A firm that rents out automation equipment needs a compact assembly cell: two six-axis collaborative arms with two-finger grippers and a stereo camera, on a slotted table. Customers hire it for weeks to sort, hand over and assemble small parts. It is loaded into vans, set up by one technician and run by people new to robots. Units come back knocked, dusty and splashed, so damaged sections must be exchanged quickly and nothing may hang out to snag. People work beside it. After a stop or power cut, both arms and grippers must hold their load. There is no compressed air on site.

It must accept:
- tools with the ISO 9409-1-50-4-M6 flange;
- the firm's pedestals: four M8 on a 132 mm circle, two 8 mm pins 120 mm apart;
- customers' fixtures, made for 8 mm T-slots at 45 mm pitch.

| Need | Target or limit |
|---|---|
| Volume | 300 cells a year |
| Load in each gripper | 5 kg |
| Grip force | 235 N on each finger |
| Part width | up to 75 mm |
| Full finger stroke | within 1 s |
| Area both arms reach, fingers straight down | 500 x 500 mm, midway between them |
| Repeatability | ±0.1 mm |
| Floor space of the frame | 2.0 x 1.1 m |
| Height, arms folded | 1.8 m |
| Largest unit for transport, in plan | 1.0 x 1.0 m |
| One arm with its gripper | 25 kg, a one-person lift |
| Whole cell | 180 kg |
| Supply | 48 V DC, 400 W average |
| Protection of the arms | IP54 |
| Build cost | €30,000 |

## Design

**What the load asks of the arms**

Two cases govern. In the usual one the fingers point down at the far corner of the shared area. In the worst one the arm is stretched out level with 5 kg in the fingers. A sudden stop adds shock, which I cap at what the reducers bear for a moment: 284 N m in the large joints and 54 N m in the wrists.

**1. Two tables, arms 1,112 mm apart**

A single 1,800 mm table breaks the 1.0 m transport limit, so two 900 x 900 tables are screwed together. The upper arm is 425 mm and the forearm 392.2 mm. With the fingers down at the table, each arm reaches about 919 mm from its base axis. The far corner of the shared area lies at √(806² + 250²) = 844 mm. With the bases 1,400 mm apart it would lie at 982 mm, out of reach.

**2. Twelve joints from two modules**

A planetary gear with 3 arc minutes of play would let the load wander 0.9 mm at 1.06 m. I choose hollow strain wave gears, 101:1, with crossed-roller output bearings. An 18-bit ring reads each output; one step is 0.025 mm at that radius.

- **Shoulder:** stretched level, the load asks 5 x 9.81 x 1.062 = 52 N m, and the arm and gripper an estimated 68. The drive gives 108 N m rated and 150 peak; the reducer takes 157. Over the far corner the total is about 103 N m.
- **Elbow:** about 53 N m, from the same drive.
- **Base:** its axis is vertical, so it only accelerates the arm.
- **Wrist 1:** the load's worst lever is 264 mm, so 13 N m, or about 16 with gripper and wrist. The drive gives 11 rated and 28 peak.
- **Wrist 2:** about 14 N m, from the same drive.
- **Wrist 3:** a centred load asks almost nothing.

The motors give 2.4 N m x 101 = 242 and 0.42 x 101 = 42 N m before losses, which covers both peaks.

**3. Holding when the power goes**

A spring drops a pin into a four-armed star on each motor shaft. Fixed to the shaft, the star would pass the rotor's whole shock to the gear. It therefore slips, at 165 N m of a large joint and 31 of a wrist: above the loads and below the reducers' limits. The price is up to 90/101 = 0.9° of joint travel before the pin catches, about 17 mm at a load held out level, or 30 mm if the elbow and wrist 1 give as much too; the firm is to say whether that will do.

**4. Sections that come apart quickly**

The large joints meet in V flanges, each held by two clamp halves and two M5 screws. A bolted flange would need a ring of screws and room for a key around it. In the hardest stop the clamps may slip in twist, which would drop the arm, and a single 3 mm dowel would see up to 1,290 MPa in shear. Seven dowels of 3 x 12 mm across each seam therefore bear the whole 284 N m. The most loaded, at the forearm, take 1,300 N each: 184 MPa in shear and 76 MPa on their holes. The empty eighth place lets a section on one way only. The wrists are too slim for a V clamp, so they use six radial M3 screws, unevenly spaced so that they fit one way. Stretched rubber rings cover both kinds. Where the joint turns, a PTFE ring keeps the rubber from rubbing on the housing.

**5. Cast joints, drawn tubes**

At 1,800 large housings a year, milling each from a 127 x 116 x 122 mm block would start with 4.9 kg of aluminium. The cost aim decides for gravity die casting in A356 with sand cores, with only the bores, seats, rims, flanges and holes machined. The arm sections are drawn 6061 tube bonded and pinned to turned ends. The upper tube, Ø85 with 2.5 mm of wall at its bored ends, sees 284,000/12,980 = 22 MPa in a stop. Moulded PC-ABS caps take the knocks and come off with three or four screws.

**6. A gripper that locks itself**

A spur train would run back when the power fails and need a strong brake. One central worm drives a bronze sector of a 44-tooth wheel on each finger. Its lead angle of 3.3° holds down to a friction of about 0.055. The motor's 1.8 N m becomes 1.8 x 44 x 0.35 = 27.7 N m at the two cranks. Near closing, where the lever is longest at 57.4 mm, that is 241 N a finger. At the 235 N asked for, two thrust bearings take the worm's 1,230 N in either direction.

Each finger is a linkage whose outer link rests on a stop on the crank, so the pads close parallel. An object that holds the inner link back makes the tip curl round it. The links are 6061; the crank and phalanx, with their thin sections, are 7075.

**7. A frame that carries the arm's moment**

Hollow 6063 profiles keep the tables light. The slotted planks are only 18 mm thick, so a 15 mm plate under each arm is screwed through its plank into two bearers. The camera stands on a post at the back; one screw sets its tilt. At 54° its axis meets the table at mid-depth; at 22° it would come down 0.7 m in front of the table.

**8. Wires inside**

Power, bus and stop line run from board to board through the hollow shafts. A tube that turns with the output keeps them off the fast shaft: bore 16 mm in the large joints, 9 mm in the wrists. The stop line alone feeds the brakes. A printed cover guards the tool plug. The camera's lead could snag if it looped free to the post. It turns close under the bracket, where a clip holds it, and is clipped down the back of the post, with slack only for the tilt.

**Making**

- Gravity die casting, then machining: joint housings, elbow counterparts.
- Turning: foot, tube ends, clamp halves, shafts, seal carriers, end plates, tool flange, coupling, gripper base, worm.
- Milling: mounting plates, casing, links, cranks, fingertips; the sectors are then hobbed.
- Injection moulding: caps.
- Laser: brake stars, cover plates, wear rings.
- Die cutting: gaskets and pads. Rubber rings are sliced from hose.
- Powder printing: connector covers and camera bracket, at 600 and 300 a year too few for a mould.
- Sawing and drilling: all profiles.
- Bought: motors, reducers, bearings, seals, encoders, solenoids, force sensors, connectors, camera.

**Assembly and service**

1. Build each joint on its shaft: rotor, brake clutch, end plate, housing, reducer, wire tube, board.
2. Bolt the tables together, then the mounting plates and feet.
3. Clamp on base, shoulder, upper arm and elbow, feeding the wires through.
4. Build the lower arm aside from the tool flange up, and clamp it to the elbow.
5. With every rubber ring slid home, plug in and fit the caps.
6. Build each gripper's gear on its worm, add the fingers, and bolt it to its coupling.
7. Fit post and camera, and calibrate.

For service, the cap, and in the large joints a cover plate, comes off to reach the board; two screws open each large clamp.

**Check against the brief**

- Volume, 300 a year: the casting and moulding tools suit it.
- 5 kg: at rest over the shared area, an estimated 103 N m against 108 rated; to be worked out again with the weight of the gripper's brake. Stretched level, the shoulder works above its rating, and with the gripper held level so can wrists 1 and 2, for short moves only. Whether these suffice must be asked of the firm.
- Grip 235 N: 241 N calculated; to be tested. The gear motor, Ø42 x 17, is small for 1.8 N m and must be confirmed with its supplier. This grip can crush a hand, so the controller is to close the cranks at 55°/s with 1.4 A of the motor's 5.5. That is about 61 N a finger near closing, but 80 N wide open, where the lever is only 43.8 mm. It is to grip fully only once the encoder shows that they have stopped at the part's width, and open again if they stop elsewhere; speed and current are to be proved by test. A hand as thick as the part would pass, so a finger guard must be drawn.
- Part width: met, 85 mm against 75.
- Stroke: 45.7°/55°/s = 0.83 s at the gentle speed, without starting and stopping; still to be timed against the 1 s.
- Shared area: met, 844 mm against 919.
- Repeatability: to be tested.
- Floor space: met, 1.80 x 0.96 m with the camera lead, against 2.0 x 1.1.
- Height: met, 1.60 m against 1.8.
- Transport unit: met, 0.90 x 0.90 m against 1.0 x 1.0, with arm and post off and the 1.45 m post stood upright.
- Arm with gripper: met, 21.6 kg against 25.
- Whole cell: 151 kg against 180, of which the tables are an estimate; not shown until the two control boxes are added.
- 400 W average: to be tested.
- IP54: gaskets, rubber rings and seals are there, but the open foot needs a seal on its plate; to be tested.
- Holding without power: missed in the grippers. The arms' brakes slip well above the loads, but the worm's lock has little margin when greased and shaken, and is to be tested. A small spring-applied brake on the gripper motor must back it up. Without any friction it would have to hold 1,230 N x 3.14 mm/2π = 0.6 N m at the worm; its size and place are to be worked out, and it may lengthen the gripper.
- Interfaces: met, with M6 on 50 mm, M8 on 132, pins 120 apart, and 8 mm slots at 45.
- People beside it: not shown. At 180°/s a stretched arm's load moves at 3.3 m/s; speeds and contact forces must be worked out to ISO/TS 15066.
- Snagging: each arm's supply lead isn't in the model; it must be clipped down.
- Compressed air: none needed.
- Beginners' use, quick exchange: to be tried.
- Cost: not costed. Two shared joint modules, castings, drawn tube and sawn profile serve it.

Weak spots: the joints have no hard stops, so their limits rest on software; whether the wires need some is to be worked out. Seven dowels share a seam's twist only as evenly as their holes are placed, so a seam is to be tested at 284 N m. Each table weighs over 50 kg, so a trolley for the single technician must go with each cell; it isn't drawn yet. Wide parts held below the middle of the pads may curl the tips; the lowest sound hold must be worked out. The camera's view of the shared area is to be tested.

The model below lacks the gripper's brake, the finger guards and the foot's seal; its release waits for these steps:

1. Size and draw the gripper's brake.
2. Program the gentle closing and measure its force and time.
3. Draw the finger guards and the foot's seal.
4. Work out the arms' speeds and contact forces to ISO/TS 15066.

design.py (build123d, millimetres) builds the pieces and their assembly, and ends with product, the parts list, where each made piece names the folder of its shop programs. Its other words: bodies: what moves as one, the first standing still; joins: how the copies of a body hold; joints: a tree, each at 0 in the pose drawn; stops: copies that meet at the end of a range; loops: pins that close a linkage; couples: gears, screws, belts and cables; followers: pushed along until they touch; springs: their two ends; cables: drawn only; order: each copy with the way it comes from, and how far; show: about six seconds of the product at work; yearly: how many are made in a year; spec: the ratings, loads, sizes and flows of such a product; drives: what moves each axis; tools: tool points with their payload. Part 1 of 4:

FILE: design.py
"""Workcell with two six-axis collaborative arms, two-finger grippers and a stereo camera on a slotted table."""

import math
from functools import cache
from types import SimpleNamespace as Sizes

from build123d import *


# ---- The arm's skeleton
SHOULDER_HEIGHT = 162.5
UPPER_ARM = 425
FOREARM = 392.2
UPPER_OFFSET = 138  # upper tube beside axis 1
FORE_OFFSET = 7  # forearm beside axis 1
WRIST_1 = 133.3  # axis 5 beside axis 1
WRIST_2 = 99.7  # axis 4 to axis 6
WRIST_3 = 99.6  # axis 5 to the tool face
RATIO = 101  # flexspline held, circular spline turning
BASES = 1112  # between the two feet
POSES = {  # base from +x, shoulder from upright, elbow from straight, three wrists
    "left": (30.8, -7.8, 119.3, -21.5, 90, -85),
    "right": (-117.1, -4.1, 115.5, -21.4, 90, 153),
}

# ---- Joint modules. The origin is where the axes of joint and side port cross; +z points to the cap, +x to the port.
LARGE = Sizes(
    name="Large", r=58, inner=54.5, end=-61.7,  # barrel: outside, inside, output end
    seam=69,  # output face below the origin
    rim=(38, 0.39),  # the cap's rim: height on the axis, rise towards the port
    cap=((58, 0, 38, 0.39), (57.2, 0, 48, 0.29), (55.8, 0.2, 57, 0.2), (53.2, 0.6, 63.5, 0.14), (48.8, 1.2, 67.6, 0.11), (43, 2, 69, 0.1)),  # radius, centre, height, rise
    bead=(1.5, 4.5), cap_wall=2.2,  # the rim's bead: proud, high
    posts=(45, 135, 225, 315), post_r=50, cap_screw=12, cap_floor=4,  # standoffs and cap screws
    standoffs=(15, 15), riser=10,  # below and above the board; a third on the port side
    ring_r=55, ring_face=-57.5, shoulder=-35.5, hat_t=2.5, race_r=44, flex_r=31.8, cam=(-54, -44),  # size 25 reducer
    bolt=4, bolt_len=30, bolt_r=51, bolts=12,  # reducer screws
    floor=-25, sleeve_r=46.5, seat=11, ribs=(90, 180, 270),  # motor sleeve
    stator_r=42.5, throat_r=41.3, stack=(-27.5, -4.5), winding=5.5, gap_r=31.5, rotor_d=51,  # 85 x 23 motor
    bearing=(25, 37, 7), bearing_name="6805", shaft_bore=20, cam_d=27, neck_d=30, collar_d=36, star_d=28, ring_d=24,  # rotor shaft
    tube=(19, 16), tube_ring_d=18, tube_seat=40, tube_face=-66,  # wire tube
    star=(18, 32), solenoid_r=30, encoder_r=20.5, hub_r=22,  # brake and encoders
    seal=(30, 40, 4), plug_r=36.5,  # the shaft seal behind the reducer, and the motor's socket
    board_r=54, notch=(46, 10), sockets=(32, 22), drop=51, wire=2.4, lead=2,  # board and wires
)
SMALL = Sizes(
    name="Small", r=37.5, inner=34.5, end=-45.3,
    seam=50,
    rim=(24.8, 0.38),
    cap=((37.5, 0, 24.8, 0.38), (36.5, 0, 49.5, 0.06), (35.4, 0, 53.4, 0.03), (32.9, 0, 56.1, 0.015), (29, 0, 57.2, 0.01)),
    bead=(1.3, 3.5), cap_wall=1.8,
    posts=(60, 180, 300), post_r=29.5, cap_screw=6, cap_floor=1.8,
    standoffs=(12, 25), riser=0,
    ring_r=35, ring_face=-42, shoulder=-27.5, hat_t=1.5, race_r=27.5, flex_r=18, cam=(-41.5, -34),  # size 14 reducer
    bolt=3, bolt_len=20, bolt_r=32, bolts=8,
    floor=-20.5, sleeve_r=28.5, seat=7, ribs=(120, 240),
    stator_r=25, throat_r=24.3, stack=(-21.5, -7.5), winding=4, gap_r=17.5, rotor_d=26,  # 50 x 14 motor
    bearing=(15, 24, 5), bearing_name="6802", shaft_bore=12, cam_d=16.5, neck_d=18, collar_d=25, star_d=17, ring_d=14,
    tube=(11.4, 9), tube_ring_d=10.6, tube_seat=27, tube_face=-51,
    star=(12.5, 21), solenoid_r=20, encoder_r=12.5, hub_r=14,
    seal=(18, 26, 4), plug_r=20.8,
    board_r=33.5, notch=(28, 6), sockets=(17, 16), drop=31.5, wire=1.6, lead=1.4,
)
STOCK = 1.5  # machining stock on the castings
GASKET, GASKET_SHEET = 1, 1.5  # self-adhesive closed-cell foam, squeezed and free
PLATE_T, PLATE_SPIGOT = 3, 2  # end plate
BOARD_T, COVER_T = 1.6, 1
STAR_T, SPRING_T, NUT_T = 1.5, 1, 3  # slip clutch of the brake
STAR_ROOT = 6  # fillet at the root of the star's long arms
WAVE_H = 1  # working height of the wave washer
TUBE_BOND = 0.06  # play of the wire tube's flange, for the retaining compound
SOLENOID = Sizes(d=11, long=22, nose=6, pin=3, angle=120, watts=2)
LEADS_ANGLE, LEAD_PITCH, LEAD_WINDOW, LEAD_NOTCH = 260, 3, 12, (4.5, 9.5)  # the motor leads come up outside the sleeve, clear of the brake
BAFFLE_T, BAFFLE_SKIRT, SEAL_LIP = 1.2, 1, 0.15  # the wall between greased gear and dry motor; how far the seal's lip gives
SKIRT_GRIP = 0.0012  # the part by which the seal carrier's thin skirt is over its bore
HEAT = Sizes(at=(14, -35.5), size=(22, 20), screws=((8, -30), (20, -30)), thread=8.5, gap=1.1, pad=1.5)  # block and gap pad under the large bridge
ENCODER_T, RING_HUB, HUB_SLIT, READER_T, AIR_GAP = 3, 5, 0.5, 2, 0.5
SOCKET_H, BRAKE_SOCKET_H, POLE = 9, 5, 4
STUD, STANDOFF_DEPTH = 8, 8.6  # threads of the standoffs
for s in (LARGE, SMALL):
    s.under, s.top = s.seat - PLATE_SPIGOT, s.seat + PLATE_T  # faces of the end plate
    s.star_z = s.under - STAR_T - SPRING_T - NUT_T - 1
    s.board = s.top + s.standoffs[0]
    s.cover = s.board + BOARD_T + s.standoffs[1]
    s.motor_ring = s.board - READER_T - AIR_GAP - ENCODER_T
    s.output_ring = s.board + BOARD_T + READER_T + AIR_GAP
    s.tube_stop = s.tube_face + 2.5  # top of the wire tube's flange
    s.front = s.tube_stop + WAVE_H  # outer face of the front bearing, which floats on a wave washer
    s.baffle = s.shoulder + 0.1  # its underside, against which the shaft seal is pressed
    s.bolt_depth = s.floor - s.shoulder + 1.5  # tapped right through the sleeve's floor
    s.bolt_angles = [(k + 0.5) * 360 / s.bolts for k in range(s.bolts)]

# ---- Clamped connections, about the plane where their faces meet
WIDE = Sizes(name="Wide", r=58, flange=46, bore=36)  # flange and bore
NARROW = Sizes(name="Narrow", r=50, flange=38, bore=28)
BAND = 13  # room for the flat ring
CLAMP_W, CLAMP_GAP, CLAMP_LUG, CLAMP_SCREW, CLAMP_SEAT = 12, 1, 5, 16, 9
FLANGE_T, FLANK, FLANK_ANGLE, PILOT, NECK_ROOT, PORT_WALL = 2.5, 4, 15, 3, 0.8, 7.5  # V flange, and the cast wall that it stands on
PORT_BORE = 9  # depth of a large housing's pilot bore, which stops short of its barrel
RING_T, RING_STRETCH = 2, 0.014  # flat ring: wall, and the part by which its free bore lies under its seat
BAND_FREE, LIP_BAND_FREE = 13.3, 7.9  # its free widths: stretched on, it presses the wear ring by 2 per cent, too little to buckle it
WEAR_T, WEAR_PLAY = 0.8, 0.05
DOWEL, DOWEL_LEN, DOWEL_SLOT = 3, 6, 4  # a dowel that only clocks a centred piece stands in a slot this long
SEAM_DOWELS, SEAM_DOWEL_LEN = range(-135, 136, 45), 12  # they bear a clamped seam's whole twist; the gap at 180 lets a section on one way only
FLANK_RISE = FLANK * math.tan(math.radians(FLANK_ANGLE))
for c in (WIDE, NARROW):
    c.neck, c.clamp, c.screw, c.dowel = c.flange - FLANK, c.r - 1.5, c.flange + 5, c.bore + 3.2

# ---- Screwed connections of the wrist, about the plane of their radial screws
LIP_R, LIP_BAND, LIP_END, LIP_SEAT, LIP_BORE = 36, 7.6, 4.5, 4, 22
LIP_SCREWS, LIP_SCREW_LEN = (35, 90, 150, 210, 270, 325), 16  # unevenly spaced, so that a wrist goes on one way only
WRIST_PORT = WRIST_2 - SMALL.seam
LONG_PORT = WRIST_1 - FORE_OFFSET - SMALL.seam

# ---- Foot, tubes and elbow counterpart
FOOT_R, FOOT_RIM, FOOT_CONE, FOOT_ROOM = 74.5, 22, 82, (48, 72)  # the room leaves 1.5 diameters beside the locating pins
FOOT_H = SHOULDER_HEIGHT - LARGE.seam
FOOT_BOLT_R, FOOT_BOLTS, FOOT_BOLT_HOLE, FOOT_SEAT = 66, (45, 135, 225, 315), 8.5, 18  # four M8 on a 132 circle
FOOT_POCKET = Sizes(floor=27, r=7.2, flare=52)
FOOT_PINS, FOOT_PIN_R, FOOT_PIN_DEPTH, FOOT_SLOT = (0, 180), 60, 9, (10, 8.02)  # an 8 F8 locating hole and a slot as wide
INLET_Z, INLET_FLAT, INLET_SEAT_D, INLET_DEPTH = 13, 72, 22, 31  # arm connector at the back
UPPER_TUBE_R, FORE_TUBE_R = 42.5, 37
TUBE_STOCK, TUBE_WALL, TUBE_LAP = 3, 2.5, 18  # wall as drawn and as bored
TUBE_PIN, TUBE_PIN_Z = {UPPER_TUBE_R: 120, FORE_TUBE_R: 255}, TUBE_LAP / 2  # a flush cross pin clocks each bonded end
UPPER_FLARE, FORE_FLARE, FORE_END = 27, 24, 12  # from the seam to the tube
ELBOW_IN = UPPER_OFFSET - FORE_OFFSET - LARGE.seam  # counterpart: seam at the elbow joint
ELBOW_OUT = 68  # and at the forearm
ELBOW_WALL, ELBOW_FULL = 4, 2.0
UPPER_TUBE = UPPER_ARM - 2 * LARGE.seam - 2 * UPPER_FLARE
FORE_TUBE = FOREARM - ELBOW_OUT - FORE_FLARE - WRIST_PORT - FORE_END

# ---- Tool flange, ISO 9409-1-50-4-M6
TOOL_R, TOOL_BOLT_R, TOOL_RECESS, TOOL_PIN = 31.5, 25, 31.5, 6
TOOL_RECESS_DEPTH, TOOL_PIN_DEPTH, TOOL_THREAD, TOOL_SEAT = 6.5, 6.5, 9, 6
TOOL_BOLTS = (45, 135, 225, 315)
FLANGE_END, FLANGE_FLOOR, FLANGE_BORE = -95, -60, 12
SENSOR_R, SENSOR_END, SENSOR_BOLT_R, SENSOR_BOLTS = 28, -86, 22, (30, 150, 270)
SENSOR_TOP_R, TOOL_FIXINGS = 19, [22.5 + 90 * k for k in range(4)]
SENSOR_SPIGOT, SENSOR_PIN, PLATE_PIN = 2, (SENSOR_TOP_R, 90), (SENSOR_BOLT_R, 0)  # a spigot centres each end of the sensor, and a dowel in a radial slot clocks it
SOCKET_Z, SOCKET_FLAT, SOCKET_SEAT_D = -76, 36, 12  # M8 tool connector
SOCKET_KEY, FLEX_R, FLEX_END = 4, 30.3, 270  # its flange's tongue; its flat lead, and where that plugs into the sensor

# ---- Gripper: the origin is on the tool face, +z points to the fingertips, the fingers close along x
GRIP_R, COUPLING_H, BASE_TOP, PALM = 37.5, 15, 47, 102
GRIP_BOLTS = [(x, y) for x in (-16, 16) for y in (-27, 27)]
GRIP_BOLT_SEAT = 37
CASE_HALF, CASE_ROOM = 14.5, 8.2  # outside and inside of the casing, across
CASE_OUTLINE = ((33, BASE_TOP), (34.5, 58), (39, 66), (39, 75), (16, PALM))
CASE_POST, CASE_BRIDGE = ((25.5, BASE_TOP - 8), (25.5, 54)), (8.5, 89.5)
CASE_FLANK = Sizes(t=2, span=(4, 25), root=4.5)  # the wall that shuts the greased gear in; its span runs from the palm's corner, and ends short of the closed crank
MESH_IN = 1.7  # a sector is laid in this far from the worm, to pass its throat, and then pushed into mesh
OPEN_STOP, STOP_LAND = -1, (2.5, 22)  # past full opening each crank meets the top of its post; from and to, along the crank
CASE_SCREWS = ((-29.7, 52.5), (29.7, 52.5), (10.5, 97))
CASE_FEET = 14  # screws from the base
CASE_DOWELS = [(x, -10) for x in (-29, 29)]  # in a hole and a slot of the casing; they set the worm's two bearings in line
CRANK_PIVOT, INNER_PIVOT = (30.6, 70.5), (12.7, 77)
CRANK, OUTER_LINK, CRANK_ANGLE = 31.5, 48, -7  # the outer link stands square on the crank's stop
INNER_LINK = math.hypot(CRANK, OUTER_LINK)
INNER_ANGLE = CRANK_ANGLE + math.degrees(math.atan2(OUTER_LINK, CRANK))
OPENING, KNUCKLE = 85, 31
CLOSING = math.degrees(math.acos(math.cos(math.radians(INNER_ANGLE)) - OPENING / 2 / INNER_LINK)) - INNER_ANGLE
LINK_R, OUTER_R, HUB_R = 5, 5.5, 8
PIN_GRIP = 0.02  # a pressed pin's hole is reamed this much under it
CRANK_HALF, PHALANX_HALF, LINK_HALF, FORK_HALF, PLAY = 8, 7, 13.5, 19.5, 0.1
PAD = Sizes(long=38, wide=22, t=5, skin=1.5, start=6.5)  # start: above the inner link's pin
TIP_SCREWS = (11, 18)  # above the inner link's pin
MODULE, SECTOR_TEETH, SECTOR_HALF, BACKLASH, PRESSURE_ANGLE = 1, 44, 4, 0.1, 20  # the lead of 3.3 degrees locks itself
SECTOR_R = MODULE * SECTOR_TEETH / 2
SECTOR_RIM, THROAT_R = SECTOR_R + 2.1 * MODULE, 8  # the blank, and the hollow in its rim
WORM_R, WORM_LEAD = CRANK_PIVOT[0] - SECTOR_R, math.pi * MODULE
LEAD_ANGLE = math.degrees(math.atan(MODULE / 2 / WORM_R))
TOOTH = 360 / SECTOR_TEETH
SECTOR_MIDDLE, SECTOR_SPAN, SECTOR_PIN = 180 - 2.75 * TOOTH, 5 * TOOTH, 11  # turned over, the same sector is half a tooth on
WORM = Sizes(foot=41, step=46, thread=(61, 80), neck=94.5, top=99.5, float=0.05)  # both radial bearings float along it
WORM_BOSS, WORM_ROOM = (9.9, 50), (12, 2)  # the base's boss: radius, top; the groove for it and for the worm in each casing wall
THRUST_SEAT, SHIM = 1, (6, 12, 0.5)  # depth of the thrust bearings' recesses; the shim is picked, 0.2 to 0.8 thick, to leave the worm its float
CUP_PLUG = (11, 2.2, 0.5)  # shuts the top bearing in, and bears the palm pad
THRUST = Sizes(bore=6, d=14, high=5, washer=1.5, z=CASE_BRIDGE[1] + THRUST_SEAT - WORM.float - 5)  # F6-14M takes the worm's 1230 N in closing
LOWER_THRUST = Sizes(bore=9, d=17, high=5, washer=1.5, z=WORM_BOSS[1] - THRUST_SEAT + 5)  # and F9-17M, turned over, in opening
MOTOR = Sizes(r=21, z=(22, 39), screw_r=18)
GRIP_BOARD = Sizes(r=26.5, z=19, screw=24.3, screws=(10, 170), thread=5.5, head_room=7)  # its screws fit one way only
BOARD_RELIEF = Sizes(r=22.5, wide=6, deep=0.5, land=14)  # keeps the base off the board's tracks and vias; it ends this many degrees before each screw
MOTOR_LEAD = Sizes(t=1.2, z=26, y=24.6, channel=(16, 8), notch=(12, 3.3), socket=(14, 6, 4), socket_y=17.5)  # flat lead round the board's edge to a socket under it
LAMP_Z = 19
COVER = Sizes(half=14, out=58, top=-41, air=1, screw_angle=14, screw_z=7.5)  # over the tool connector; it stands clear of the flange, on the force sensor's fixed side
COVER_SCREWS, COVER_SEAT = (270 - COVER.screw_angle, 270 + COVER.screw_angle), GRIP_R + 3
CONTACT_R, CONTACT_Z, LEAD_HOLE, COUPLING_SEAT, COUPLING_PILOT = 6, 3, 4, 7, 1.5
CONTACT_PITCH, CONTACT_PEG, COUPLING_ROOM, INDEX_PIN = 2.54, (3.5, 2), 23.5, 32.5  # a peg clocks the contacts, and a dowel the gripper
M3_SEAT, COVER_SCREW_SEAT, SHORT_THREAD, CASE_THREAD, COVER_THREAD, CRANK_PIN_DEPTH = 3.5, 3.1, 6.5, 8, 8.5, 5

# ---- Table, post and camera
TABLE_H, TABLE_W, TABLE_D = 800, 900, 900  # height and width
PLANK_W, PLANK_T, SLOT_PITCH = 180, 18, 45
SLOT = Sizes(mouth=8, lip=4.5, wide=18, deep=12.2)  # T-slot 8
PROFILE, PROFILE_WALL, PROFILE_CORE = 45, 2, 8
LEG_FOOT = 30
RAIL_Z = (TABLE_H - PLANK_T - PROFILE / 2, 180)
MOUNT = Sizes(x=216, y=210, t=15, r=8, seat=10, pin=8, bolts=[(x, y * SLOT_PITCH) for x in (-88, 88) for y in (-1.5, 1.5)])
POST_X, POST_TOP = 274, TABLE_H + 800
LINK_Y = 300  # two screws between the tables
BRACKET = Sizes(long=224, wide=36, t=9, ear=45, z=TABLE_H + 660, tilt=54)  # the camera's axis meets the table at mid-depth
CAMERA = Sizes(long=175, high=30, deep=33, baseline=120, panel=(24, 14), x=-134, thread=6.35, depth=6.4)  # 1/4-20 UNC socket, ISO 1222
LEAD_X, CLIPS = -10, (250, 700, 1150)  # the camera's lead down the back of the post
BRACKET_CLIP = (-32, 3)  # and under the bracket

# ---- Workpieces
TRUCK = Sizes(long=152, wide=30, low=7, deck=32, step=(27, 25), bumper=(5, 44), axles=(-57, -30, 53), wheel=24, tyre=9, pin=-38, peg=(5, 13))
CAB, LONG_BOX, SHORT_BOX, TRAY, BALL = (48, 44, 48), (96, 44, 50), (62, 52, 52), (160, 105, 38), 64
TRUCKS = ((-137, -77, -26, True, None), (190, -255, 153, True, "Blue box"), (98, 3, 225, False, "Red box"))  # x, y, heading, cab, load
TRAYS, BALL_AT = ((-108, 392), (60, 392)), (-510, -335)

PITCH = {2.5: 0.45, 3: 0.5, 4: 0.7, 5: 0.8, 6: 1, 6.35: 1.27, 8: 1.25, 10: 1.5, 16: 1.5}
CLEAR = {2.5: 2.9, 3: 3.4, 4: 4.5, 5: 5.5, 6: 6.6, 8: 9}
HEAD_ROOM = {3: 6, 4: 8, 5: 9.5, 6: 11, 8: 14}
WASHER_T = 1.6
BEARINGS = {"6805": (25, 37, 7), "6802": (15, 24, 5), "688": (8, 16, 5), "685": (5, 11, 5)}
BEARING_GRIP, BEARING_PLAY = 0.01, 0.02  # the seats of a located and of a floating outer ring
JOURNAL_GRIP = 0.006  # k5, on the worm
UP = (Align.CENTER, Align.CENTER, Align.MIN)
DOWN = (Align.CENTER, Align.CENTER, Align.MAX)
FLIP = Rot(180, 0, 0)
PORT = Rot(0, 90, 0) * Rot(0, 0, 180)  # turns +z onto the side port


# ---- Helpers
def polar(r, angle, z=0):
    return (r * math.cos(math.radians(angle)), r * math.sin(math.radians(angle)), z)


def radial(r, angle, z=0):
    """A place on a barrel, with +z pointing outward."""
    return Rot(0, 0, angle) * Pos(r, 0, z) * Rot(0, 90, 0)


def broken(points):
    """A closed outline; a third number chamfers that corner."""
    out = []
    for before, here, after in zip(points[-1:] + points[:-1], points, points[1:] + points[:1]):
        if len(here) == 2:
            out.append(tuple(here))
            continue
        for other in (before, after):
            run = math.dist(here[:2], other[:2])
            out.append(tuple(h + (o - h) * here[2] / run for h, o in zip(here[:2], other[:2])))
    return out


def outline(points, plane=Plane.XZ):
    with BuildSketch(plane) as sketch:
        with BuildLine():
            Polyline(*broken(list(points)), close=True)
        make_face()
    return sketch.sketch


def turned(points):
    """A body about z from (radius, z) points."""
    with BuildPart() as body:
        revolve(outline(points), Axis.Z)
    return body.part


def ring(inside, outside, z0, z1, edge=0):
    corner = (edge,) if edge else ()
    return turned([(inside, z0), (outside, z0, *corner), (outside, z1, *corner), (inside, z1)])


def tapped(d, depth):
    """A blind thread down from z = 0, with the core hole running on."""
    core, end = (d - PITCH[d]) / 2, -depth - 2 * PITCH[d]
    return turned([(0, 0.1), (d / 2, 0.1), (d / 2, -depth), (core, -depth), (core, end), (0, end)])


def sunk(d, depth):
    """A countersunk hole for ISO 10642, down from z = 0."""
    head, r = 1.12 * d + 0.05, CLEAR[d] / 2
    return turned([(0, 0.2), (head + 0.2, 0.2), (r, r - head), (r, -depth), (0, -depth)])


def bored(d, seat, depth):
    """A counterbored hole down from z = 0; the head sits at -seat."""
    head = HEAD_ROOM[d] / 2
    return turned([(0, 0.1), (head, 0.1), (head, -seat), (CLEAR[d] / 2, -seat), (CLEAR[d] / 2, -depth), (0, -depth)])


def slope_plane(height, rise, x=0):
    return Plane(origin=(x, 0, height + rise * x), x_dir=(1, 0, rise), z_dir=(-rise, 0, 1))


def slope_disc(r, x, height, rise):
    """A sloping section that is a circle when seen along z."""
    with BuildSketch(slope_plane(height, rise, x)) as sketch:
        Ellipse(r * math.hypot(1, rise), r)
    return sketch.sketch


# ---- Connections. Outlines are (radius, z) about the seam; the piece lies below it.
def v_flange(c):
    """From the face out over the flange and down to the shoulder."""
    return [(c.flange, 0, 0.4), (c.flange, -FLANGE_T), (c.neck, -FLANGE_T - FLANK_RISE), (c.neck, -BAND / 2, NECK_ROOT)]


def lip():
    """From the end face over the wear ring's step and the flat ring's seat to the shoulder."""
    return [(SMALL.inner, LIP_END), (SMALL.inner, LIP_BAND / 2), (LIP_R, LIP_BAND / 2), (LIP_R, -LIP_BAND / 2)]


def port_stock(c):
    """The cast stub that a V flange is turned from."""
    return turned([(0, -BAND / 2 - 1), (c.r - 0.5, -BAND / 2 - 1), (c.r - 0.5, -BAND / 2 + STOCK), (c.flange + STOCK, -BAND / 2 + STOCK + 0.5), (c.flange + STOCK, STOCK), (0, STOCK)])


def port_chips(c, depth):
    """What the lathe takes off that stub."""
    out = c.r + 3
    return turned([(0, -depth), (c.bore, -depth), (c.bore, -0.5), (c.bore + 0.5, 0), *v_flange(c), (out, -BAND / 2), (out, 5), (0, 5)])


def lip_chips(depth):
    out, r = SMALL.r + 3, SMALL.race_r
    return turned([(0, -depth), (LIP_BORE, -depth), (LIP_BORE, -LIP_SEAT), (r, -LIP_SEAT), (r, LIP_END - 0.5), (r + 0.5, LIP_END), *lip(), (out, -LIP_BAND / 2), (out, 9), (0, 9)])


def seam_dowels(c, z=0):
    """The ring of dowels is the same when a tube end is turned over about x."""
    return [polar(c.dowel, a, z) for a in SEAM_DOWELS]


def clamp_outline(c):
    half, r = CLAMP_W / 2, c.neck + 0.5
    flank = lambda radius: FLANGE_T + FLANK_RISE * (c.flange - radius) / FLANK
    root = c.flange + 0.3
    return [(r, -half), (c.clamp, -half, 0.4), (c.clamp, half, 0.4), (r, half), (r, flank(r)), (root, flank(root)), (root, -flank(root)), (r, -flank(r))]


def clamp_half(c):
    with BuildPart() as half:
        revolve(outline(clamp_outline(c)), Axis.Z)
        split(bisect_by=Plane.XZ.offset(-CLAMP_GAP / 2), keep=Keep.BOTTOM)
        with Locations(Location((c.screw, CLAMP_LUG, 0), (-90, 0, 0))):
            Cylinder(CLAMP_SEAT / 2, c.r, align=UP, mode=Mode.SUBTRACT)
            Box(CLAMP_SEAT, CLAMP_SEAT, c.r, align=(Align.MIN, Align.CENTER, Align.MIN), mode=Mode.SUBTRACT)
            Cylinder(CLEAR[5] / 2, CLAMP_LUG, align=DOWN, mode=Mode.SUBTRACT)
        with Locations(Location((-c.screw, CLAMP_GAP / 2, 0), (90, 0, 0))):
            add(tapped(5, CLAMP_SCREW - CLAMP_LUG + 1), mode=Mode.SUBTRACT)
    return half.part


def make_wide_clamp_half():
    return clamp_half(WIDE)


def make_narrow_clamp_half():
    return clamp_half(NARROW)


def free_bore(seat):
    return round(seat * (1 - RING_STRETCH), 1)


def flat_ring(seat, wide):
    """Drawn free; it is stretched onto its seat and squeezed between the shoulders."""
    with BuildPart() as band:
        with BuildSketch():
            Circle(free_bore(seat) + RING_T)
            Circle(free_bore(seat), mode=Mode.SUBTRACT)
        extrude(amount=wide / 2, both=True)
    return band.part


def make_wide_flat_ring():
    return flat_ring(WIDE.clamp, BAND_FREE)


def make_narrow_flat_ring():
    return flat_ring(NARROW.clamp, BAND_FREE)


def make_wrist_flat_ring():
    return flat_ring(LIP_R, LIP_BAND_FREE)


WEAR_RINGS = {"Large": (WIDE.flange + 0.3, WIDE.r - 0.5), "Small": (SMALL.inner + 0.2, SMALL.r)}


def wear_ring(s):
    with BuildPart() as washer:
        with BuildSketch():
            Circle(WEAR_RINGS[s.name][1])
            Circle(WEAR_RINGS[s.name][0], mode=Mode.SUBTRACT)
        extrude(amount=WEAR_T)
    return washer.part


def make_large_wear_ring():
    return wear_ring(LARGE)


def make_small_wear_ring():
    return wear_ring(SMALL)


# ---- Housings
def blend(s, side):
    """The fillet between barrel and side port, above or below the port."""
    r, sections = s.r - 0.6, []
    for angle in range(-84, 85, 12):
        x, y, _ = polar(r, angle)
        leg = 4 + 0.42 * (r - x) * min(1, (92 - abs(angle)) / 28)
        corner, barrel, port = (x, y, side * x), (x, y, side * (x + leg)), (x + leg, y, side * x)
        inside = (x - 2, y, side * (x - 2))
        sections.append(Face(Wire([Edge.make_bezier(barrel, corner, port), Edge.make_line(port, inside), Edge.make_line(inside, barrel)])))
    with BuildPart() as web:
        loft(sections)
    return web.part


def port_wall(s):
    """How far behind the seam the port's end wall begins."""
    return BAND / 2 + PORT_WALL if s is LARGE else LIP_SEAT + 4.7


def rim_plane(s, above=0):
    return slope_plane(s.rim[0] - GASKET * math.hypot(1, s.rim[1]) + above, s.rim[1])


@cache
def housing_skin(size, port):
    """The outside as cast, with stock on its three ends."""
    s = LARGE if size == "Large" else SMALL
    with BuildPart() as skin:
        with Locations((0, 0, s.end - STOCK)):
            Cylinder(s.r, 3 * s.r, align=UP, rotation=(0, 0, 180))
        with Locations(PORT):
            Cylinder(s.r - 0.2, port - BAND / 2 + 0.5 if s is LARGE else port + LIP_END + STOCK, align=UP)
        add(blend(s, 1))
        add(blend(s, -1))
        if s is LARGE:
            add(Pos(port, 0, 0) * PORT * port_stock(WIDE))
        split(bisect_by=rim_plane(s, STOCK), keep=Keep.BOTTOM)
    return skin.part


@cache
def housing_room(size, port):
    """The inside as cast: the room under the cap, the ribbed gap round the motor sleeve, the port and the bores."""
    s = LARGE if size == "Large" else SMALL
    high = s.seat + STOCK
    with BuildPart() as pocket:  # beside the reducer
        with Locations(PORT):
            Cylinder(s.inner - 0.7, port - port_wall(s), align=UP)
        with Locations(Pos(port - port_wall(s) - 0.1, 0, 0) * PORT):
            Cylinder((WIDE.bore if s is LARGE else LIP_BORE) - STOCK, port_wall(s) + 15, align=UP)
        with Locations((0, 0, s.floor)):
            Cylinder(s.r - 0.3, s.r, align=DOWN, mode=Mode.SUBTRACT)
    with BuildPart() as room:
        with Locations((0, 0, s.floor)):
            Cylinder(s.inner, 2 * s.r + 10, align=UP, rotation=(0, 0, 180))
        add(pocket.part)
        with BuildSketch(Plane.XY.offset(s.floor)):
            Circle(s.sleeve_r)
            for angle in s.posts:
                with Locations(Rot(0, 0, angle) * Pos(s.post_r, 0)):
                    RectangleRounded(2 * (s.inner + 1.5 - s.post_r), 8, 2)
            for angle in s.ribs:
                with Locations(Rot(0, 0, angle) * Pos(s.post_r, 0)):
                    Rectangle(2 * (s.inner + 1 - s.post_r), 3)
        extrude(amount=high - s.floor, mode=Mode.SUBTRACT)
        with BuildSketch(Plane(Rot(0, 0, LEADS_ANGLE) * Rot(0, 90, 0))):  # window for the motor leads
            with Locations((-s.stack[1] - 1, 0)):
                RectangleRounded(s.r, LEAD_WINDOW, 2, align=(Align.MAX, Align.CENTER))
        extrude(amount=s.sleeve_r + 0.3)
        r, throat = s.ring_r - STOCK, s.throat_r - STOCK
        add(turned([(0, s.end - 10), (r, s.end - 10), (r, s.shoulder - STOCK), (throat + 2, s.shoulder - STOCK), (throat, s.shoulder + 0.5), (throat, high + 1), (0, high + 1)]))
        if s is SMALL:
            with Locations(Pos(port - LIP_SEAT + STOCK, 0, 0) * PORT):
                Cylinder(s.race_r - STOCK, 15, align=UP)
    return room.part


def housing_bore(s):
    """Reducer seat, stator seat and the end plate's throat, turned in one holding."""
    return [(s.ring_r + 0.5, s.end), (s.ring_r, s.end + 0.5), (s.ring_r, s.shoulder), (s.stator_r + 0.5, s.shoulder), (s.stator_r, s.shoulder + 0.5), (s.stator_r, s.stack[1]), (s.throat_r, s.stack[1]), (s.throat_r, s.seat + 3)]


def housing(s, port):
    with BuildPart() as case:
        add(housing_skin(s.name, port))
        add(housing_room(s.name, port), mode=Mode.SUBTRACT)
        split(bisect_by=rim_plane(s), keep=Keep.BOTTOM)
        revolve(outline([(0, s.end - 5), (s.r + 3, s.end - 5), (s.r + 3, s.end), *housing_bore(s), (0, s.seat + 3)]), Axis.Z, mode=Mode.SUBTRACT)
        with Locations((0, 0, s.seat)):
            Cylinder(s.inner - 0.5, 3, align=UP, mode=Mode.SUBTRACT)
        with Locations(*[polar(s.post_r, a, s.seat) for a in s.posts]):
            add(tapped(3, STUD - PLATE_T + 1), mode=Mode.SUBTRACT)
        with Locations(*[Pos(polar(s.bolt_r, a, s.shoulder)) * FLIP for a in s.bolt_angles]):
            add(tapped(s.bolt, s.bolt_depth), mode=Mode.SUBTRACT)
        seam = Pos(port, 0, 0) * PORT
        if s is LARGE:
            add(seam * port_chips(WIDE, PORT_BORE), mode=Mode.SUBTRACT)
            with Locations(*[seam * Pos(p) for p in seam_dowels(WIDE)]):
                Cylinder(DOWEL / 2, SEAM_DOWEL_LEN / 2, align=DOWN, mode=Mode.SUBTRACT)
        else:
            add(seam * lip_chips(port_wall(s) + 0.1), mode=Mode.SUBTRACT)
            with Locations(*[seam * radial(LIP_R, a) for a in LIP_SCREWS]):
                add(sunk(3, 10), mode=Mode.SUBTRACT)
    return case.part


def make_large_housing():
    return housing(LARGE, LARGE.seam)


def make_wrist_housing():
    return housing(SMALL, WRIST_PORT)


def make_long_wrist_housing():
    return housing(SMALL, LONG_PORT)


# ---- Caps
def post_top(s, angle):
    """Where the cap's boss sits: on the cover plate, or on a riser on the port side."""
    return s.cover + COVER_T + (s.riser if math.cos(math.radians(angle)) > 0 else 0)


def dome(s, rows):
    """The small cap has a straight wall under its crown; the large one is one curve."""
    with BuildPart() as body:
        for part in (rows,) if s is LARGE else (rows[:2], rows[1:]):
            loft([slope_disc(*row) for row in part])
    return body.part


@cache
def cap_skin(size):
    s = LARGE if size == "Large" else SMALL
    (height, rise), (proud, high) = s.rim, s.bead
    with BuildPart() as skin:
        add(dome(s, s.cap))
        for angle in s.posts:
            if math.cos(math.radians(angle)) < 0.6:  # a flat runs up the side to the screw
                with Locations(Rot(0, 0, angle) * Pos(s.r - 0.4, 0, height + rise * polar(s.r, angle)[0]) * Rot(0, -1.3, 0)):
                    Box(6, 30, 4 * s.r, align=(Align.MIN, Align.CENTER, Align.CENTER), mode=Mode.SUBTRACT)
        loft([slope_disc(s.r + proud, 0, height, rise), slope_disc(s.r + proud - 0.1, 0, height + high - 1.5, rise), slope_disc(s.r - 1.2, 0, height + high + 0.5, rise)], ruled=True)
    return skin.part


@cache
def cap_room(size):
    s = LARGE if size == "Large" else SMALL
    straight = len(s.cap) - 3
    rows = [(r - s.cap_wall * across, x, height - s.cap_wall * down, rise) for (r, x, height, rise), across, down in zip(s.cap, [1] * straight + [0.85, 0.45, 0.1], [0.25] * straight + [0.55, 0.9, 1])]
    with BuildPart() as room:
        add(dome(s, rows))
        for angle in s.posts:
            with Locations(Rot(0, 0, angle) * Pos(s.post_r, 0, post_top(s, angle))):
                Cone(4.8, 5.6, 30, align=UP, mode=Mode.SUBTRACT)
                with Locations((4, 0, 0.3)):  # ties the boss to the wall
                    Cone(4.2, 5, 30, align=UP, mode=Mode.SUBTRACT)
    return room.part


def cap_wells(s):
    wells = turned([(0, -s.cap_floor), (1.7, -s.cap_floor), (1.78, 0), (3.1, 0), (3.7, 30), (0, 30)])
    return [Pos(polar(s.post_r, angle, post_top(s, angle) + s.cap_floor)) * wells for angle in s.posts]


def cap(s):
    with BuildPart() as lid:
        add(cap_skin(s.name))
        add(cap_room(s.name), mode=Mode.SUBTRACT)
        add(cap_wells(s), mode=Mode.SUBTRACT)
    return lid.part


def make_large_cap():
    return cap(LARGE)


def make_small_cap():
    return cap(SMALL)


def gasket_radii(s):
    return s.inner + 0.3, s.r + 0.6


def gasket(s):
    stretch = math.hypot(1, s.rim[1])
    with BuildPart() as seal:
        with BuildSketch():
            inside, outside = gasket_radii(s)
            Ellipse(outside * stretch, outside)
            Ellipse(inside * stretch, inside, mode=Mode.SUBTRACT)
        extrude(amount=GASKET_SHEET)
    return seal.part


def make_large_gasket():
    return gasket(LARGE)


def make_small_gasket():
    return gasket(SMALL)


# ---- Inside the joints
def shaft_outline(s):
    d, _, wide = s.bearing
    bore, journal = s.shaft_bore / 2, d / 2
    rotor, star, top = s.rotor_d / 2 - 0.02, s.star_d / 2, s.motor_ring + ENCODER_T
    low, high, shoulder = s.stack[0] - 2, s.stack[1] + 2, s.rotor_d / 2 + 1.5
    return [(bore, s.front), (journal, s.front, 0.4), (journal, s.front + wide), (s.cam_d / 2, s.front + wide, 0.3), (s.cam_d / 2, s.cam[1]), (s.neck_d / 2, s.cam[1], 0.3), (s.neck_d / 2, low),
            (rotor, low, 0.5), (rotor, high), (shoulder, high, 0.3), (shoulder, high + 2, 0.3), (s.collar_d / 2, high + 2), (s.collar_d / 2, s.star_z, 0.3), (star, s.star_z),
            (star, s.under, 0.3), (journal, s.under), (journal, s.motor_ring, 0.3), (s.ring_d / 2 - 0.02, s.motor_ring), (s.ring_d / 2 - 0.02, top, 0.3), (bore, top)]


def make_large_rotor_shaft():
    return turned(shaft_outline(LARGE))


def make_small_rotor_shaft():
    return turned(shaft_outline(SMALL))


def wire_tube_outline(s):
    """The flange slides in against a shoulder and is bonded with retaining compound, which spares the crossed rollers a press."""
    outside, bore, seat, top = s.tube[0] / 2, s.tube[1] / 2, (s.tube_seat - TUBE_BOND) / 2, s.output_ring + ENCODER_T + RING_HUB
    nose = s.tube_ring_d / 2 - 0.01
    return [(bore, s.tube_face, 0.8), (seat, s.tube_face), (seat, s.tube_stop, 0.3), (outside, s.tube_stop), (outside, s.output_ring), (nose, s.output_ring), (nose, top), (bore, top, 0.3)]


def make_large_wire_tube():
    return turned(wire_tube_outline(LARGE))


def make_small_wire_tube():
    return turned(wire_tube_outline(SMALL))


def end_plate_outline(s):
    seat, lid, edge, spigot = (s.bearing[1] - BEARING_GRIP) / 2, s.under + s.bearing[2], s.inner - 1, s.throat_r - 0.05
    return [(seat, s.under, 0.4), (spigot, s.under, 0.4), (spigot, s.seat), (edge, s.seat), (edge, s.top, 0.3), (s.hub_r, s.top), (s.hub_r, lid + 1.5, 0.4), (seat - 1.5, lid + 1.5), (seat - 1.5, lid), (seat, lid)]


def end_plate(s):
    with BuildPart() as plate:
        revolve(outline(end_plate_outline(s)), Axis.Z)
        split(bisect_by=Plane.YZ.offset(s.notch[0]), keep=Keep.BOTTOM)  # the wires pass this flat
        with Locations(*[polar(s.post_r, a, s.top) for a in s.posts]):
            Hole(CLEAR[3] / 2)
        with Locations(polar(s.solenoid_r, SOLENOID.angle, s.top)):
            Hole(SOLENOID.nose / 2)
        with Locations(polar(s.board_r, LEADS_ANGLE, s.top)):  # open to the edge, so the motor leads keep their plug
            Hole(LEAD_WINDOW / 2)
        if s is LARGE:
            with Locations(*[Pos(*p, s.under) * FLIP for p in HEAT.screws]):
                add(sunk(4, s.top - s.under), mode=Mode.SUBTRACT)
    return plate.part


def make_large_end_plate():
    return end_plate(LARGE)


def make_small_end_plate():
    return end_plate(SMALL)


def baffle_outline(s):
    """Closes the flexspline's mouth. Its skirt is pressed into the stator's bore as far as the stack, and its hub holds the shaft seal."""
    (shaft, seat, wide), press, top = s.seal, round(s.stator_r * (1 + SKIRT_GRIP), 2), s.baffle + BAFFLE_T
    hole, hub, foot, skirt = shaft / 2 + 1, seat / 2 + 2.5, s.baffle - wide - 0.5, s.stator_r - BAFFLE_SKIRT
    return [(hole, s.baffle), (seat / 2, s.baffle), (seat / 2, foot, 0.5), (hub, foot, 0.3), (hub, s.baffle), (press, s.baffle), (press, s.stack[0], 0.4), (skirt, s.stack[0]), (skirt, top), (hole, top)]


def make_large_seal_carrier():
    return turned(baffle_outline(LARGE))


def make_small_seal_carrier():
    return turned(baffle_outline(SMALL))


def make_shaft_seal(s):
    """Drawn free, with its back on z = 0 and its lip towards the gear."""
    shaft, seat, wide = s.seal
    lip, outside = shaft / 2 - SEAL_LIP, seat / 2 + 0.05
    return turned([(lip + 1, 0), (lip, 1 - wide), (lip + 0.8, 0.3 - wide), (lip + 1.5, 0.3 - wide), (lip + 1.9, -1), (outside - 1.2, -1), (outside - 1.2, -wide), (outside, -wide), (outside, 0, 0.3)])


def heat_outline():
    with BuildSketch() as face:
        with Locations(HEAT.at):
            RectangleRounded(*HEAT.size, 2)
    return face.sketch


HEAT_BLOCK = LARGE.board - HEAT.gap - LARGE.top


def make_heat_block():
    """Stands on the large end plate, and leads the bridge's heat into it and so into the housing."""
    with BuildPart() as block:
        extrude(heat_outline(), amount=HEAT_BLOCK)
        with Locations(*[Pos(*p) * FLIP for p in HEAT.screws]):
            add(tapped(4, HEAT.thread), mode=Mode.SUBTRACT)
    return block.part


def make_gap_pad():
    """Drawn free; the board squeezes it."""
    with BuildPart() as pad:
        extrude(heat_outline(), amount=HEAT.pad)
    return pad.part


def brake_star(s):
    """It is light, because the pin stops it dead from the motor's full speed while the shaft slips on."""
    with BuildPart() as star:
        with BuildSketch(Plane.XY.rotated((0, 0, SOLENOID.angle + 45))) as blank:
            Circle(s.star[0])
            with PolarLocations(s.star[1] / 2, 4):
                RectangleRounded(s.star[1], 4, 1)
            fillet(blank.vertices().filter_by(lambda v: math.hypot(v.X, v.Y) < s.star[0] + 1), STAR_ROOT)
            Circle(s.star_d / 2 + 0.1, mode=Mode.SUBTRACT)
        extrude(amount=STAR_T)
    return star.part


def make_large_brake_star():
    return brake_star(LARGE)


def make_small_brake_star():
    return brake_star(SMALL)


def board_hole(s):
    return s.tube[0] / 2 + 1


def drive_board(s):
    with BuildPart() as board:
        with BuildSketch():
            Circle(s.board_r)
            with Locations((s.notch[0] + 10, 0)):
                RectangleRounded(20, 2 * s.notch[1], 2, mode=Mode.SUBTRACT)
            with Locations(Rot(0, 0, LEADS_ANGLE) * Pos(s.board_r, 0)):  # the motor leads come round the edge here
                RectangleRounded(2 * LEAD_NOTCH[0], LEAD_NOTCH[1], 1.5, mode=Mode.SUBTRACT)
            Circle(board_hole(s), mode=Mode.SUBTRACT)
            with Locations(polar(s.solenoid_r, SOLENOID.angle)):
                Circle(SOLENOID.d / 2 + 0.5, mode=Mode.SUBTRACT)
            with Locations(*[polar(s.post_r, a) for a in s.posts]):
                Circle(1.6, mode=Mode.SUBTRACT)
        extrude(amount=BOARD_T)
    return board.part


def make_large_drive_board():
    return drive_board(LARGE)


def make_small_drive_board():
    return drive_board(SMALL)


def make_large_cover_plate():
    s = LARGE
    side = polar(s.post_r, s.posts[0])[0] + 3.6
    with BuildPart() as plate:
        with BuildSketch():
            RectangleRounded(2 * side, 2 * side, 3.6)
            with Locations((side, 0)):  # the plugs stand in this bay
                RectangleRounded(36, 59, 8, mode=Mode.SUBTRACT)
            with Locations((-side, 0)):
                RectangleRounded(16, 26, 4, mode=Mode.SUBTRACT)
            Circle(11, mode=Mode.SUBTRACT)
            with Locations(*[polar(s.post_r, a) for a in s.posts]):
                Circle(1.6, mode=Mode.SUBTRACT)
        extrude(amount=COVER_T)
    return plate.part


def make_small_cover_plate():
    s = SMALL
    with BuildPart() as plate:
        with BuildSketch():
            Circle(s.post_r - 5)
            for angle in s.posts:
                with Locations(Rot(0, 0, angle) * Pos(s.post_r / 2, 0)):
                    SlotCenterToCenter(s.post_r, 6.4)
            Circle(6, mode=Mode.SUBTRACT)
            with Locations(*[polar(s.post_r, a) for a in s.posts]):
                Circle(1.6, mode=Mode.SUBTRACT)
        extrude(amount=COVER_T)
    return plate.part


def raceway(s, r, size):
    """The V in which the crossed rollers run, from below."""
    z = (s.ring_face + s.shoulder - s.hat_t) / 2
    return [(r, z - size), (r - size, z), (r, z + size)]


def make_reducer_outer_ring(s):
    r, top, outside = s.race_r + 0.2, s.shoulder - s.hat_t, s.ring_r - 0.01
    with BuildPart() as race:
        revolve(outline([(r, s.ring_face), (outside, s.ring_face), (outside, top, 0.4), (r, top), *raceway(s, r, s.bolt)[::-1]]), Axis.Z)
        with Locations(*[polar(s.bolt_r, a, top) for a in s.bolt_angles]):
            Hole(CLEAR[s.bolt] / 2)
    return race.part


def make_flexspline(s):
    wall, rim, under = s.flex_r - 0.4, s.race_r + 0.5, s.shoulder - s.hat_t
    with BuildPart() as hat:
        revolve(outline([(wall, s.cam[0]), (s.flex_r, s.cam[0]), (s.flex_r, s.shoulder - 0.7), (rim, s.shoulder - 0.7), (rim, under), (s.ring_r - 0.1, under), (s.ring_r - 0.1, s.shoulder), (rim, s.shoulder), (rim, s.shoulder - 0.3), (wall, s.shoulder - 0.3)]), Axis.Z)
        with Locations(*[polar(s.bolt_r, a, s.shoulder) for a in s.bolt_angles]):
            Hole(CLEAR[s.bolt] / 2)
    return hat.part


def make_wave_generator(s):
    (low, high), r, bore = s.cam, s.flex_r - 0.55, s.cam_d / 2 - 0.015
    a, b = r - 0.05 * r, r - 0.2 * r  # the thin bearing's balls run between these
    return turned([(bore, low + 1.5), (a, low + 1.5), (a, low), (r, low), (r, high), (a, high), (a, high - 1.5), (b, high - 1.5), (b, high), (bore, high, 0.4)])


def make_reducer_output_ring(s):
    """Circular spline, inner race and output flange in one piece, as the reducer's maker supplies it for this arm."""
    top, web, teeth, race = s.shoulder - s.hat_t - 1, s.front + s.bearing[2] + 0.5, s.flex_r + 0.15, s.race_r - 0.02
    seat = (s.bearing[1] + BEARING_PLAY) / 2
    inside = [*raceway(s, race, s.bolt - 0.05), (race, top), (teeth, top), (teeth, web), (seat + 1.3, web), (seat + 1.3, web + 1), (seat - 1, web + 1), (seat - 1, web - 0.2), (seat, web - 0.2), (seat, s.tube_stop), (s.tube_seat / 2, s.tube_stop), (s.tube_seat / 2, s.tube_face, 0.3)]
    with BuildPart() as output:
        if s is LARGE:
            pilot, face = WIDE.bore - 0.02, -s.seam
            flange = [(p[0], face - p[1], *p[2:]) for p in v_flange(WIDE)[:-1]]
            collar = [(WIDE.neck, face + CLAMP_W / 2 + 0.15), (WIDE.flange, face + CLAMP_W / 2 + 0.15), (WIDE.flange, s.end + 2), (race, s.end + 2)]  # centres the wear ring
            revolve(outline([(pilot - 3, s.tube_face), (pilot - 3, face - PILOT), (pilot, face - PILOT, 0.5), (pilot, face), *flange, *collar, *inside]), Axis.Z)
            with Locations(*seam_dowels(WIDE, face)):
                Cylinder(DOWEL / 2 + 0.02, SEAM_DOWEL_LEN / 2 + 0.5, align=UP, mode=Mode.SUBTRACT)
        else:
            face = -s.seam - LIP_SEAT
            revolve(outline([(16, s.tube_face), (16, face), (race, face, 0.5), *inside]), Axis.Z)
            with Locations(*[radial(s.race_r, a, -s.seam) for a in LIP_SCREWS]):
                Cylinder(1.5, 9, align=DOWN, mode=Mode.SUBTRACT)
    return output.part


def make_stator(s):
    with BuildPart() as stack:
        with BuildSketch(Plane.XY.offset(s.stack[0])):
            Circle(s.stator_r - 0.02)
            Circle(s.gap_r, mode=Mode.SUBTRACT)
            with PolarLocations(s.gap_r, 18):
                Rectangle(2.4, 1.2, mode=Mode.SUBTRACT)  # slot mouths
        extrude(amount=s.stack[1] - s.stack[0])
    return stack.part


def make_windings(s):
    inside, outside, edge = s.gap_r + 1.3, s.throat_r - 1, 0.3 * s.winding
    with BuildPart() as coils:
        for z, way in zip(s.stack, (-1, 1)):
            revolve(outline([(inside, z), (outside, z), (outside, z + way * s.winding, edge), (inside, z + way * s.winding, edge)]), Axis.Z)
    return coils.part


def make_rotor(s):
    r = s.gap_r - 0.6
    with BuildPart() as rotor:
        with BuildSketch(Plane.XY.offset(s.stack[0] - 2)):
            Circle(r)
            Circle(s.rotor_d / 2, mode=Mode.SUBTRACT)
            with PolarLocations(r, 20):
                Rectangle(4, 0.6, mode=Mode.SUBTRACT)  # between the magnets
        extrude(amount=s.stack[1] - s.stack[0] + 4)
    return rotor.part


def make_wave_washer(s):
    """Holds the rotor against the end plate, harder than the wave generator ever pulls."""
    r = s.bearing[1] / 2 - 0.2
    return ring(r - 2, r, 0, WAVE_H)  # the room that its waves take


def make_clutch_spring(s):
    return ring(s.star_d / 2 + 0.1, s.collar_d / 2, 0, SPRING_T)  # the room that its cone takes as set


def make_clutch_nut(s):
    """Sets the torque at which the brake star slips: over what the loaded arm asks and, with the gear's drag, under the reducer's momentary limit."""
    r = s.collar_d / 2
    with BuildPart() as nut:
        with BuildSketch():
            Circle(r)
            Circle(s.star_d / 2, mode=Mode.SUBTRACT)
            with PolarLocations(r, 4):
                Rectangle(2.4, 3, mode=Mode.SUBTRACT)
        extrude(amount=NUT_T)
    return nut.part


def make_motor_encoder_ring(s):
    return ring(s.ring_d / 2, s.encoder_r, 0, ENCODER_T, 0.3)

def make_output_encoder_ring(s):
    """A cross slit frees two jaws of its hub from the disc, and a screw draws them shut; so it comes off when the board is changed."""
    bore, top = s.tube_ring_d / 2, ENCODER_T + RING_HUB
    with BuildPart() as track:
        revolve(outline([(bore, 0, 0.3), (s.encoder_r, 0, 0.3), (s.encoder_r, ENCODER_T, 0.3), (bore + 5, ENCODER_T), (bore + 5, top, 0.3), (bore, top)]), Axis.Z)
        with Locations((bore + 2.5, 0, ENCODER_T)):
            Box(6, 1, RING_HUB, align=UP, mode=Mode.SUBTRACT)
        with Locations((-bore / 2, 0, ENCODER_T)):
            Box(2 * s.encoder_r, 2 * s.encoder_r, HUB_SLIT, align=(Align.MIN, Align.CENTER, Align.MIN), mode=Mode.SUBTRACT)
        with Locations(Location((bore + 2.3, 3, (ENCODER_T + HUB_SLIT + top) / 2), (-90, 0, 0))):
            Cylinder(2, 12, align=UP, mode=Mode.SUBTRACT)
            Cylinder(1.9, 2, align=UP)
            Cylinder(1, 6, align=DOWN)
    return track.part


def make_encoder_reader():
    with BuildPart() as reader:
        Box(4.5, 6.5, READER_T, align=UP)
    return reader.part


def make_solenoid():
    r, pin, nose = SOLENOID.d / 2, SOLENOID.pin / 2 + 0.05, PLATE_T + PLATE_SPIGOT
    return turned([(pin, -nose), (SOLENOID.nose / 2, -nose, 0.4), (SOLENOID.nose / 2, 0), (r, 0), (r, SOLENOID.long, 0.6), (0, SOLENOID.long), (0, 14.1), (2.6, 14.1), (2.6, 2), (pin, 2)])


def make_brake_pin():
    r, tip = SOLENOID.pin / 2, -PLATE_T - PLATE_SPIGOT - 4
    return turned([(0, tip), (r, tip, 0.4), (r, 5), (2.55, 5), (2.55, 14.1), (0, 14.1)])


def make_standoff(long):
    with BuildPart() as post:
        with BuildSketch():
            RegularPolygon(2.75, 6, major_radius=False, rotation=30)
        extrude(amount=long)
        Cylinder(1.5, STUD, align=DOWN)
        with Locations((0, 0, long)):
            Hole(1.5, STANDOFF_DEPTH)
    return post.part


def make_socket(x, y, high):
    """A keyed board socket with its plugs in."""
    with BuildPart() as socket:
        Box(x, y, high - 2.5, align=UP)
        Box(x - 1, y - 1, high, align=UP)
        with Locations((0, y / 2, high - 3.5)):
            Box(2.5, 1.2, 2, align=UP)  # latch
    return socket.part


# ---- Foot, tubes and elbow counterpart
def foot_outline():
    flange = [(p[0], FOOT_H + p[1], *p[2:]) for p in v_flange(WIDE)]
    room, roof = FOOT_ROOM
    return [(WIDE.bore, FOOT_H, 0.5), *flange, (WIDE.r, FOOT_H - BAND / 2), (WIDE.r, FOOT_CONE), (FOOT_R, FOOT_RIM), (FOOT_R, 0, 0.6), (room, 0, 0.6), (room, roof - 5), (WIDE.bore, roof + 5)]


def foot_pocket():
    """One bolt pocket, pointing along +x: where its flanks leave the round and where they end."""
    p = FOOT_POCKET
    x, y, _ = polar(p.r, 90 + p.flare)
    dx, dy, _ = polar(26, p.flare)
    return (FOOT_BOLT_R + x, y), (FOOT_BOLT_R + x + dx, y + dy)


def make_foot():
    (x0, y0), (x1, y1) = foot_pocket()
    with BuildSketch() as pocket:
        with BuildLine():
            ThreePointArc((x0, -y0), (FOOT_BOLT_R - FOOT_POCKET.r, 0), (x0, y0))
            Polyline((x0, y0), (x1, y1), (x1, -y1), (x0, -y0))
        make_face()
    with BuildPart() as foot:
        revolve(outline(foot_outline()), Axis.Z)
        for angle in FOOT_BOLTS:
            extrude(Rot(0, 0, angle) * Pos(0, 0, FOOT_POCKET.floor) * pocket.sketch, amount=FOOT_H, dir=(0, 0, 1), mode=Mode.SUBTRACT)
            with Locations(polar(FOOT_BOLT_R, angle, FOOT_POCKET.floor)):
                CounterBoreHole(FOOT_BOLT_HOLE / 2, HEAD_ROOM[8] / 2, FOOT_POCKET.floor - FOOT_SEAT, FOOT_POCKET.floor)
        with BuildSketch():
            with Locations(polar(FOOT_PIN_R, FOOT_PINS[0])):
                Circle(FOOT_SLOT[1] / 2)
            with Locations(polar(FOOT_PIN_R, FOOT_PINS[1])):
                SlotOverall(*FOOT_SLOT)
        extrude(amount=FOOT_PIN_DEPTH, mode=Mode.SUBTRACT)
        with Locations(*seam_dowels(WIDE, FOOT_H)):
            Hole(DOWEL / 2, SEAM_DOWEL_LEN / 2)
        with Locations(radial(INLET_FLAT, 90, INLET_Z)):
            Cylinder(INLET_SEAT_D / 2, 10, align=UP, mode=Mode.SUBTRACT)
            Cylinder(8, INLET_DEPTH, align=DOWN, mode=Mode.SUBTRACT)
    return foot.part


def make_arm_connector():
    with BuildPart() as inlet:
        revolve(outline([(0, -12), (8, -12, 0.8), (8, 0), (10, 0), (10, 4, 0.5), (6, 4), (6, 14, 0.4), (4.8, 14), (4.8, 6), (0, 6)]), Axis.Z)
        with Locations((0, 0, 6)):
            with PolarLocations(2.8, 5):
                Cylinder(0.75, 6, align=UP)
    return inlet.part


def flare_outline(c, tube, long):
    """A tube end: pilot, V flange, cone, and the spigot that the tube is bonded onto."""
    pilot, lap = c.bore - 0.02, tube - TUBE_WALL - 0.04
    cone = [(c.r, -BAND / 2), (c.r, -BAND / 2 - 2), (tube + 2.2, -long + 5.5), (tube + 0.5, -long + 2.5), (tube, -long)]
    return [(pilot - 2.5, PILOT), (pilot, PILOT, 0.5), (pilot, 0), *v_flange(c), *cone, (lap, -long), (lap, -long - TUBE_LAP, 0.6), (lap - 2.5, -long - TUBE_LAP), (lap - 2.5, -11), (pilot - 2.5, -7)]


def flare_pins(tube, long):
    """The upper flare serves both ends of its tube, and has a hole for each."""
    return [radial(tube, hand * TUBE_PIN[tube], -long - TUBE_PIN_Z) for hand in ((-1, 1) if tube == UPPER_TUBE_R else (-1,))]


def flare(c, tube, long):
    with BuildPart() as end:
        revolve(outline(flare_outline(c, tube, long)), Axis.Z)
        with Locations(*seam_dowels(c)):
            Hole(DOWEL / 2 + 0.025, SEAM_DOWEL_LEN / 2 + 0.5)
        with Locations(*flare_pins(tube, long)):
            Hole(DOWEL / 2 + 0.025, DOWEL_LEN)
    return end.part


def make_upper_flare():
    return flare(WIDE, UPPER_TUBE_R, UPPER_FLARE)


def make_forearm_flare():
    return flare(NARROW, FORE_TUBE_R, FORE_FLARE)


FORE_END_PIN = radial(FORE_TUBE_R, TUBE_PIN[FORE_TUBE_R] - 180, -FORE_END - TUBE_PIN_Z)


def forearm_end_outline():
    spigot, lap, end = SMALL.race_r - 0.02, FORE_TUBE_R - TUBE_WALL - 0.04, -FORE_END - TUBE_LAP
    return [(18, LIP_SEAT), (spigot, LIP_SEAT, 0.5), (spigot, -LIP_END - 0.1), (FORE_TUBE_R, -LIP_END - 0.1, 0.3), (FORE_TUBE_R, -FORE_END), (lap, -FORE_END), (lap, end, 0.6), (lap - 2.5, end), (lap - 2.5, -11), (18, -8)]


def make_forearm_end():
    with BuildPart() as end:
        revolve(outline(forearm_end_outline()), Axis.Z)
        with Locations(*[radial(SMALL.race_r, a) for a in LIP_SCREWS]):
            Hole(1.5, 10.5)
        with Locations(FORE_END_PIN):
            Hole(DOWEL / 2 + 0.025, DOWEL_LEN)
    return end.part


def tube_outline(r, long):
    """Drawn tube, bored at both ends for the bonded spigots."""
    seat, bore, deep = r - TUBE_WALL, r - TUBE_STOCK, TUBE_LAP + 1
    return [(seat, 0, 0.5), (r, 0), (r, long), (seat, long, 0.5), (seat, long - deep), (bore, long - deep), (bore, deep), (seat, deep)]


def tube_pins(r, long):
    return [radial(r, TUBE_PIN[r], z) for z in (TUBE_PIN_Z, long - TUBE_PIN_Z)]


def arm_tube(r, long):
    with BuildPart() as tube:
        revolve(outline(tube_outline(r, long)), Axis.Z)
        with Locations(*tube_pins(r, long)):
            Hole(DOWEL / 2, DOWEL_LEN)
    return tube.part


def make_upper_tube():
    return arm_tube(UPPER_TUBE_R, UPPER_TUBE)


def make_forearm_tube():
    return arm_tube(FORE_TUBE_R, FORE_TUBE)


def elbow_bend(wall):
    """Round sections fanned through a right angle, from the elbow joint on +z to the forearm on +x."""
    top, out, sections = ELBOW_IN - BAND / 2 + 0.3, ELBOW_OUT - BAND / 2 + 0.3, []
    for k in range(9):
        c, s = (abs(v) ** (2 / ELBOW_FULL) for v in polar(1, k * 90 / 8)[:2])
        crook = Vector(out - (out - WIDE.r) * c, 0, top - (top - NARROW.r) * s)
        back = Vector(out - (out + WIDE.r) * c, 0, top - (top + NARROW.r) * s)
        across = (crook - back).normalized()
        sections.append(Plane(origin=(crook + back) / 2, x_dir=across, z_dir=across.cross(Vector(0, 1, 0))) * Face(Wire.make_circle((crook - back).length / 2 - wall)))
    with BuildPart() as bend:
        loft(sections)
    return bend.part


ELBOW_SEAMS = ((WIDE, Pos(0, 0, ELBOW_IN)), (NARROW, Pos(ELBOW_OUT, 0, 0) * PORT))


@cache
def elbow_skin():
    with BuildPart() as skin:
        add(elbow_bend(0))
        for c, seam in ELBOW_SEAMS:
            add(seam * turned([(0, -BAND / 2 + 0.3), (c.r - 0.5, -BAND / 2 + 0.3), (c.r - 0.5, -BAND / 2 + STOCK), (c.flange + STOCK, -BAND / 2 + STOCK + 0.5), (c.flange + STOCK, STOCK), (0, STOCK)]))
    return skin.part


@cache
def elbow_room():
    with BuildPart() as room:
        add(elbow_bend(ELBOW_WALL))
        for c, seam in ELBOW_SEAMS:
            split(bisect_by=Plane(seam).offset(-port_wall(LARGE)), keep=Keep.BOTTOM)
        for c, seam in ELBOW_SEAMS:
            with Locations(seam * Pos(0, 0, -port_wall(LARGE) - 1)):
                Cylinder(c.bore - STOCK, port_wall(LARGE) + 12, align=UP)
    return room.part


def make_elbow_counterpart():
    with BuildPart() as elbow:
        add(elbow_skin())
        add(elbow_room(), mode=Mode.SUBTRACT)
        for c, seam in ELBOW_SEAMS:
            add(seam * port_chips(c, port_wall(LARGE) + 1), mode=Mode.SUBTRACT)
            with Locations(*[seam * Pos(p) for p in seam_dowels(c)]):
                Cylinder(DOWEL / 2, SEAM_DOWEL_LEN / 2, align=DOWN, mode=Mode.SUBTRACT)
    return elbow.part
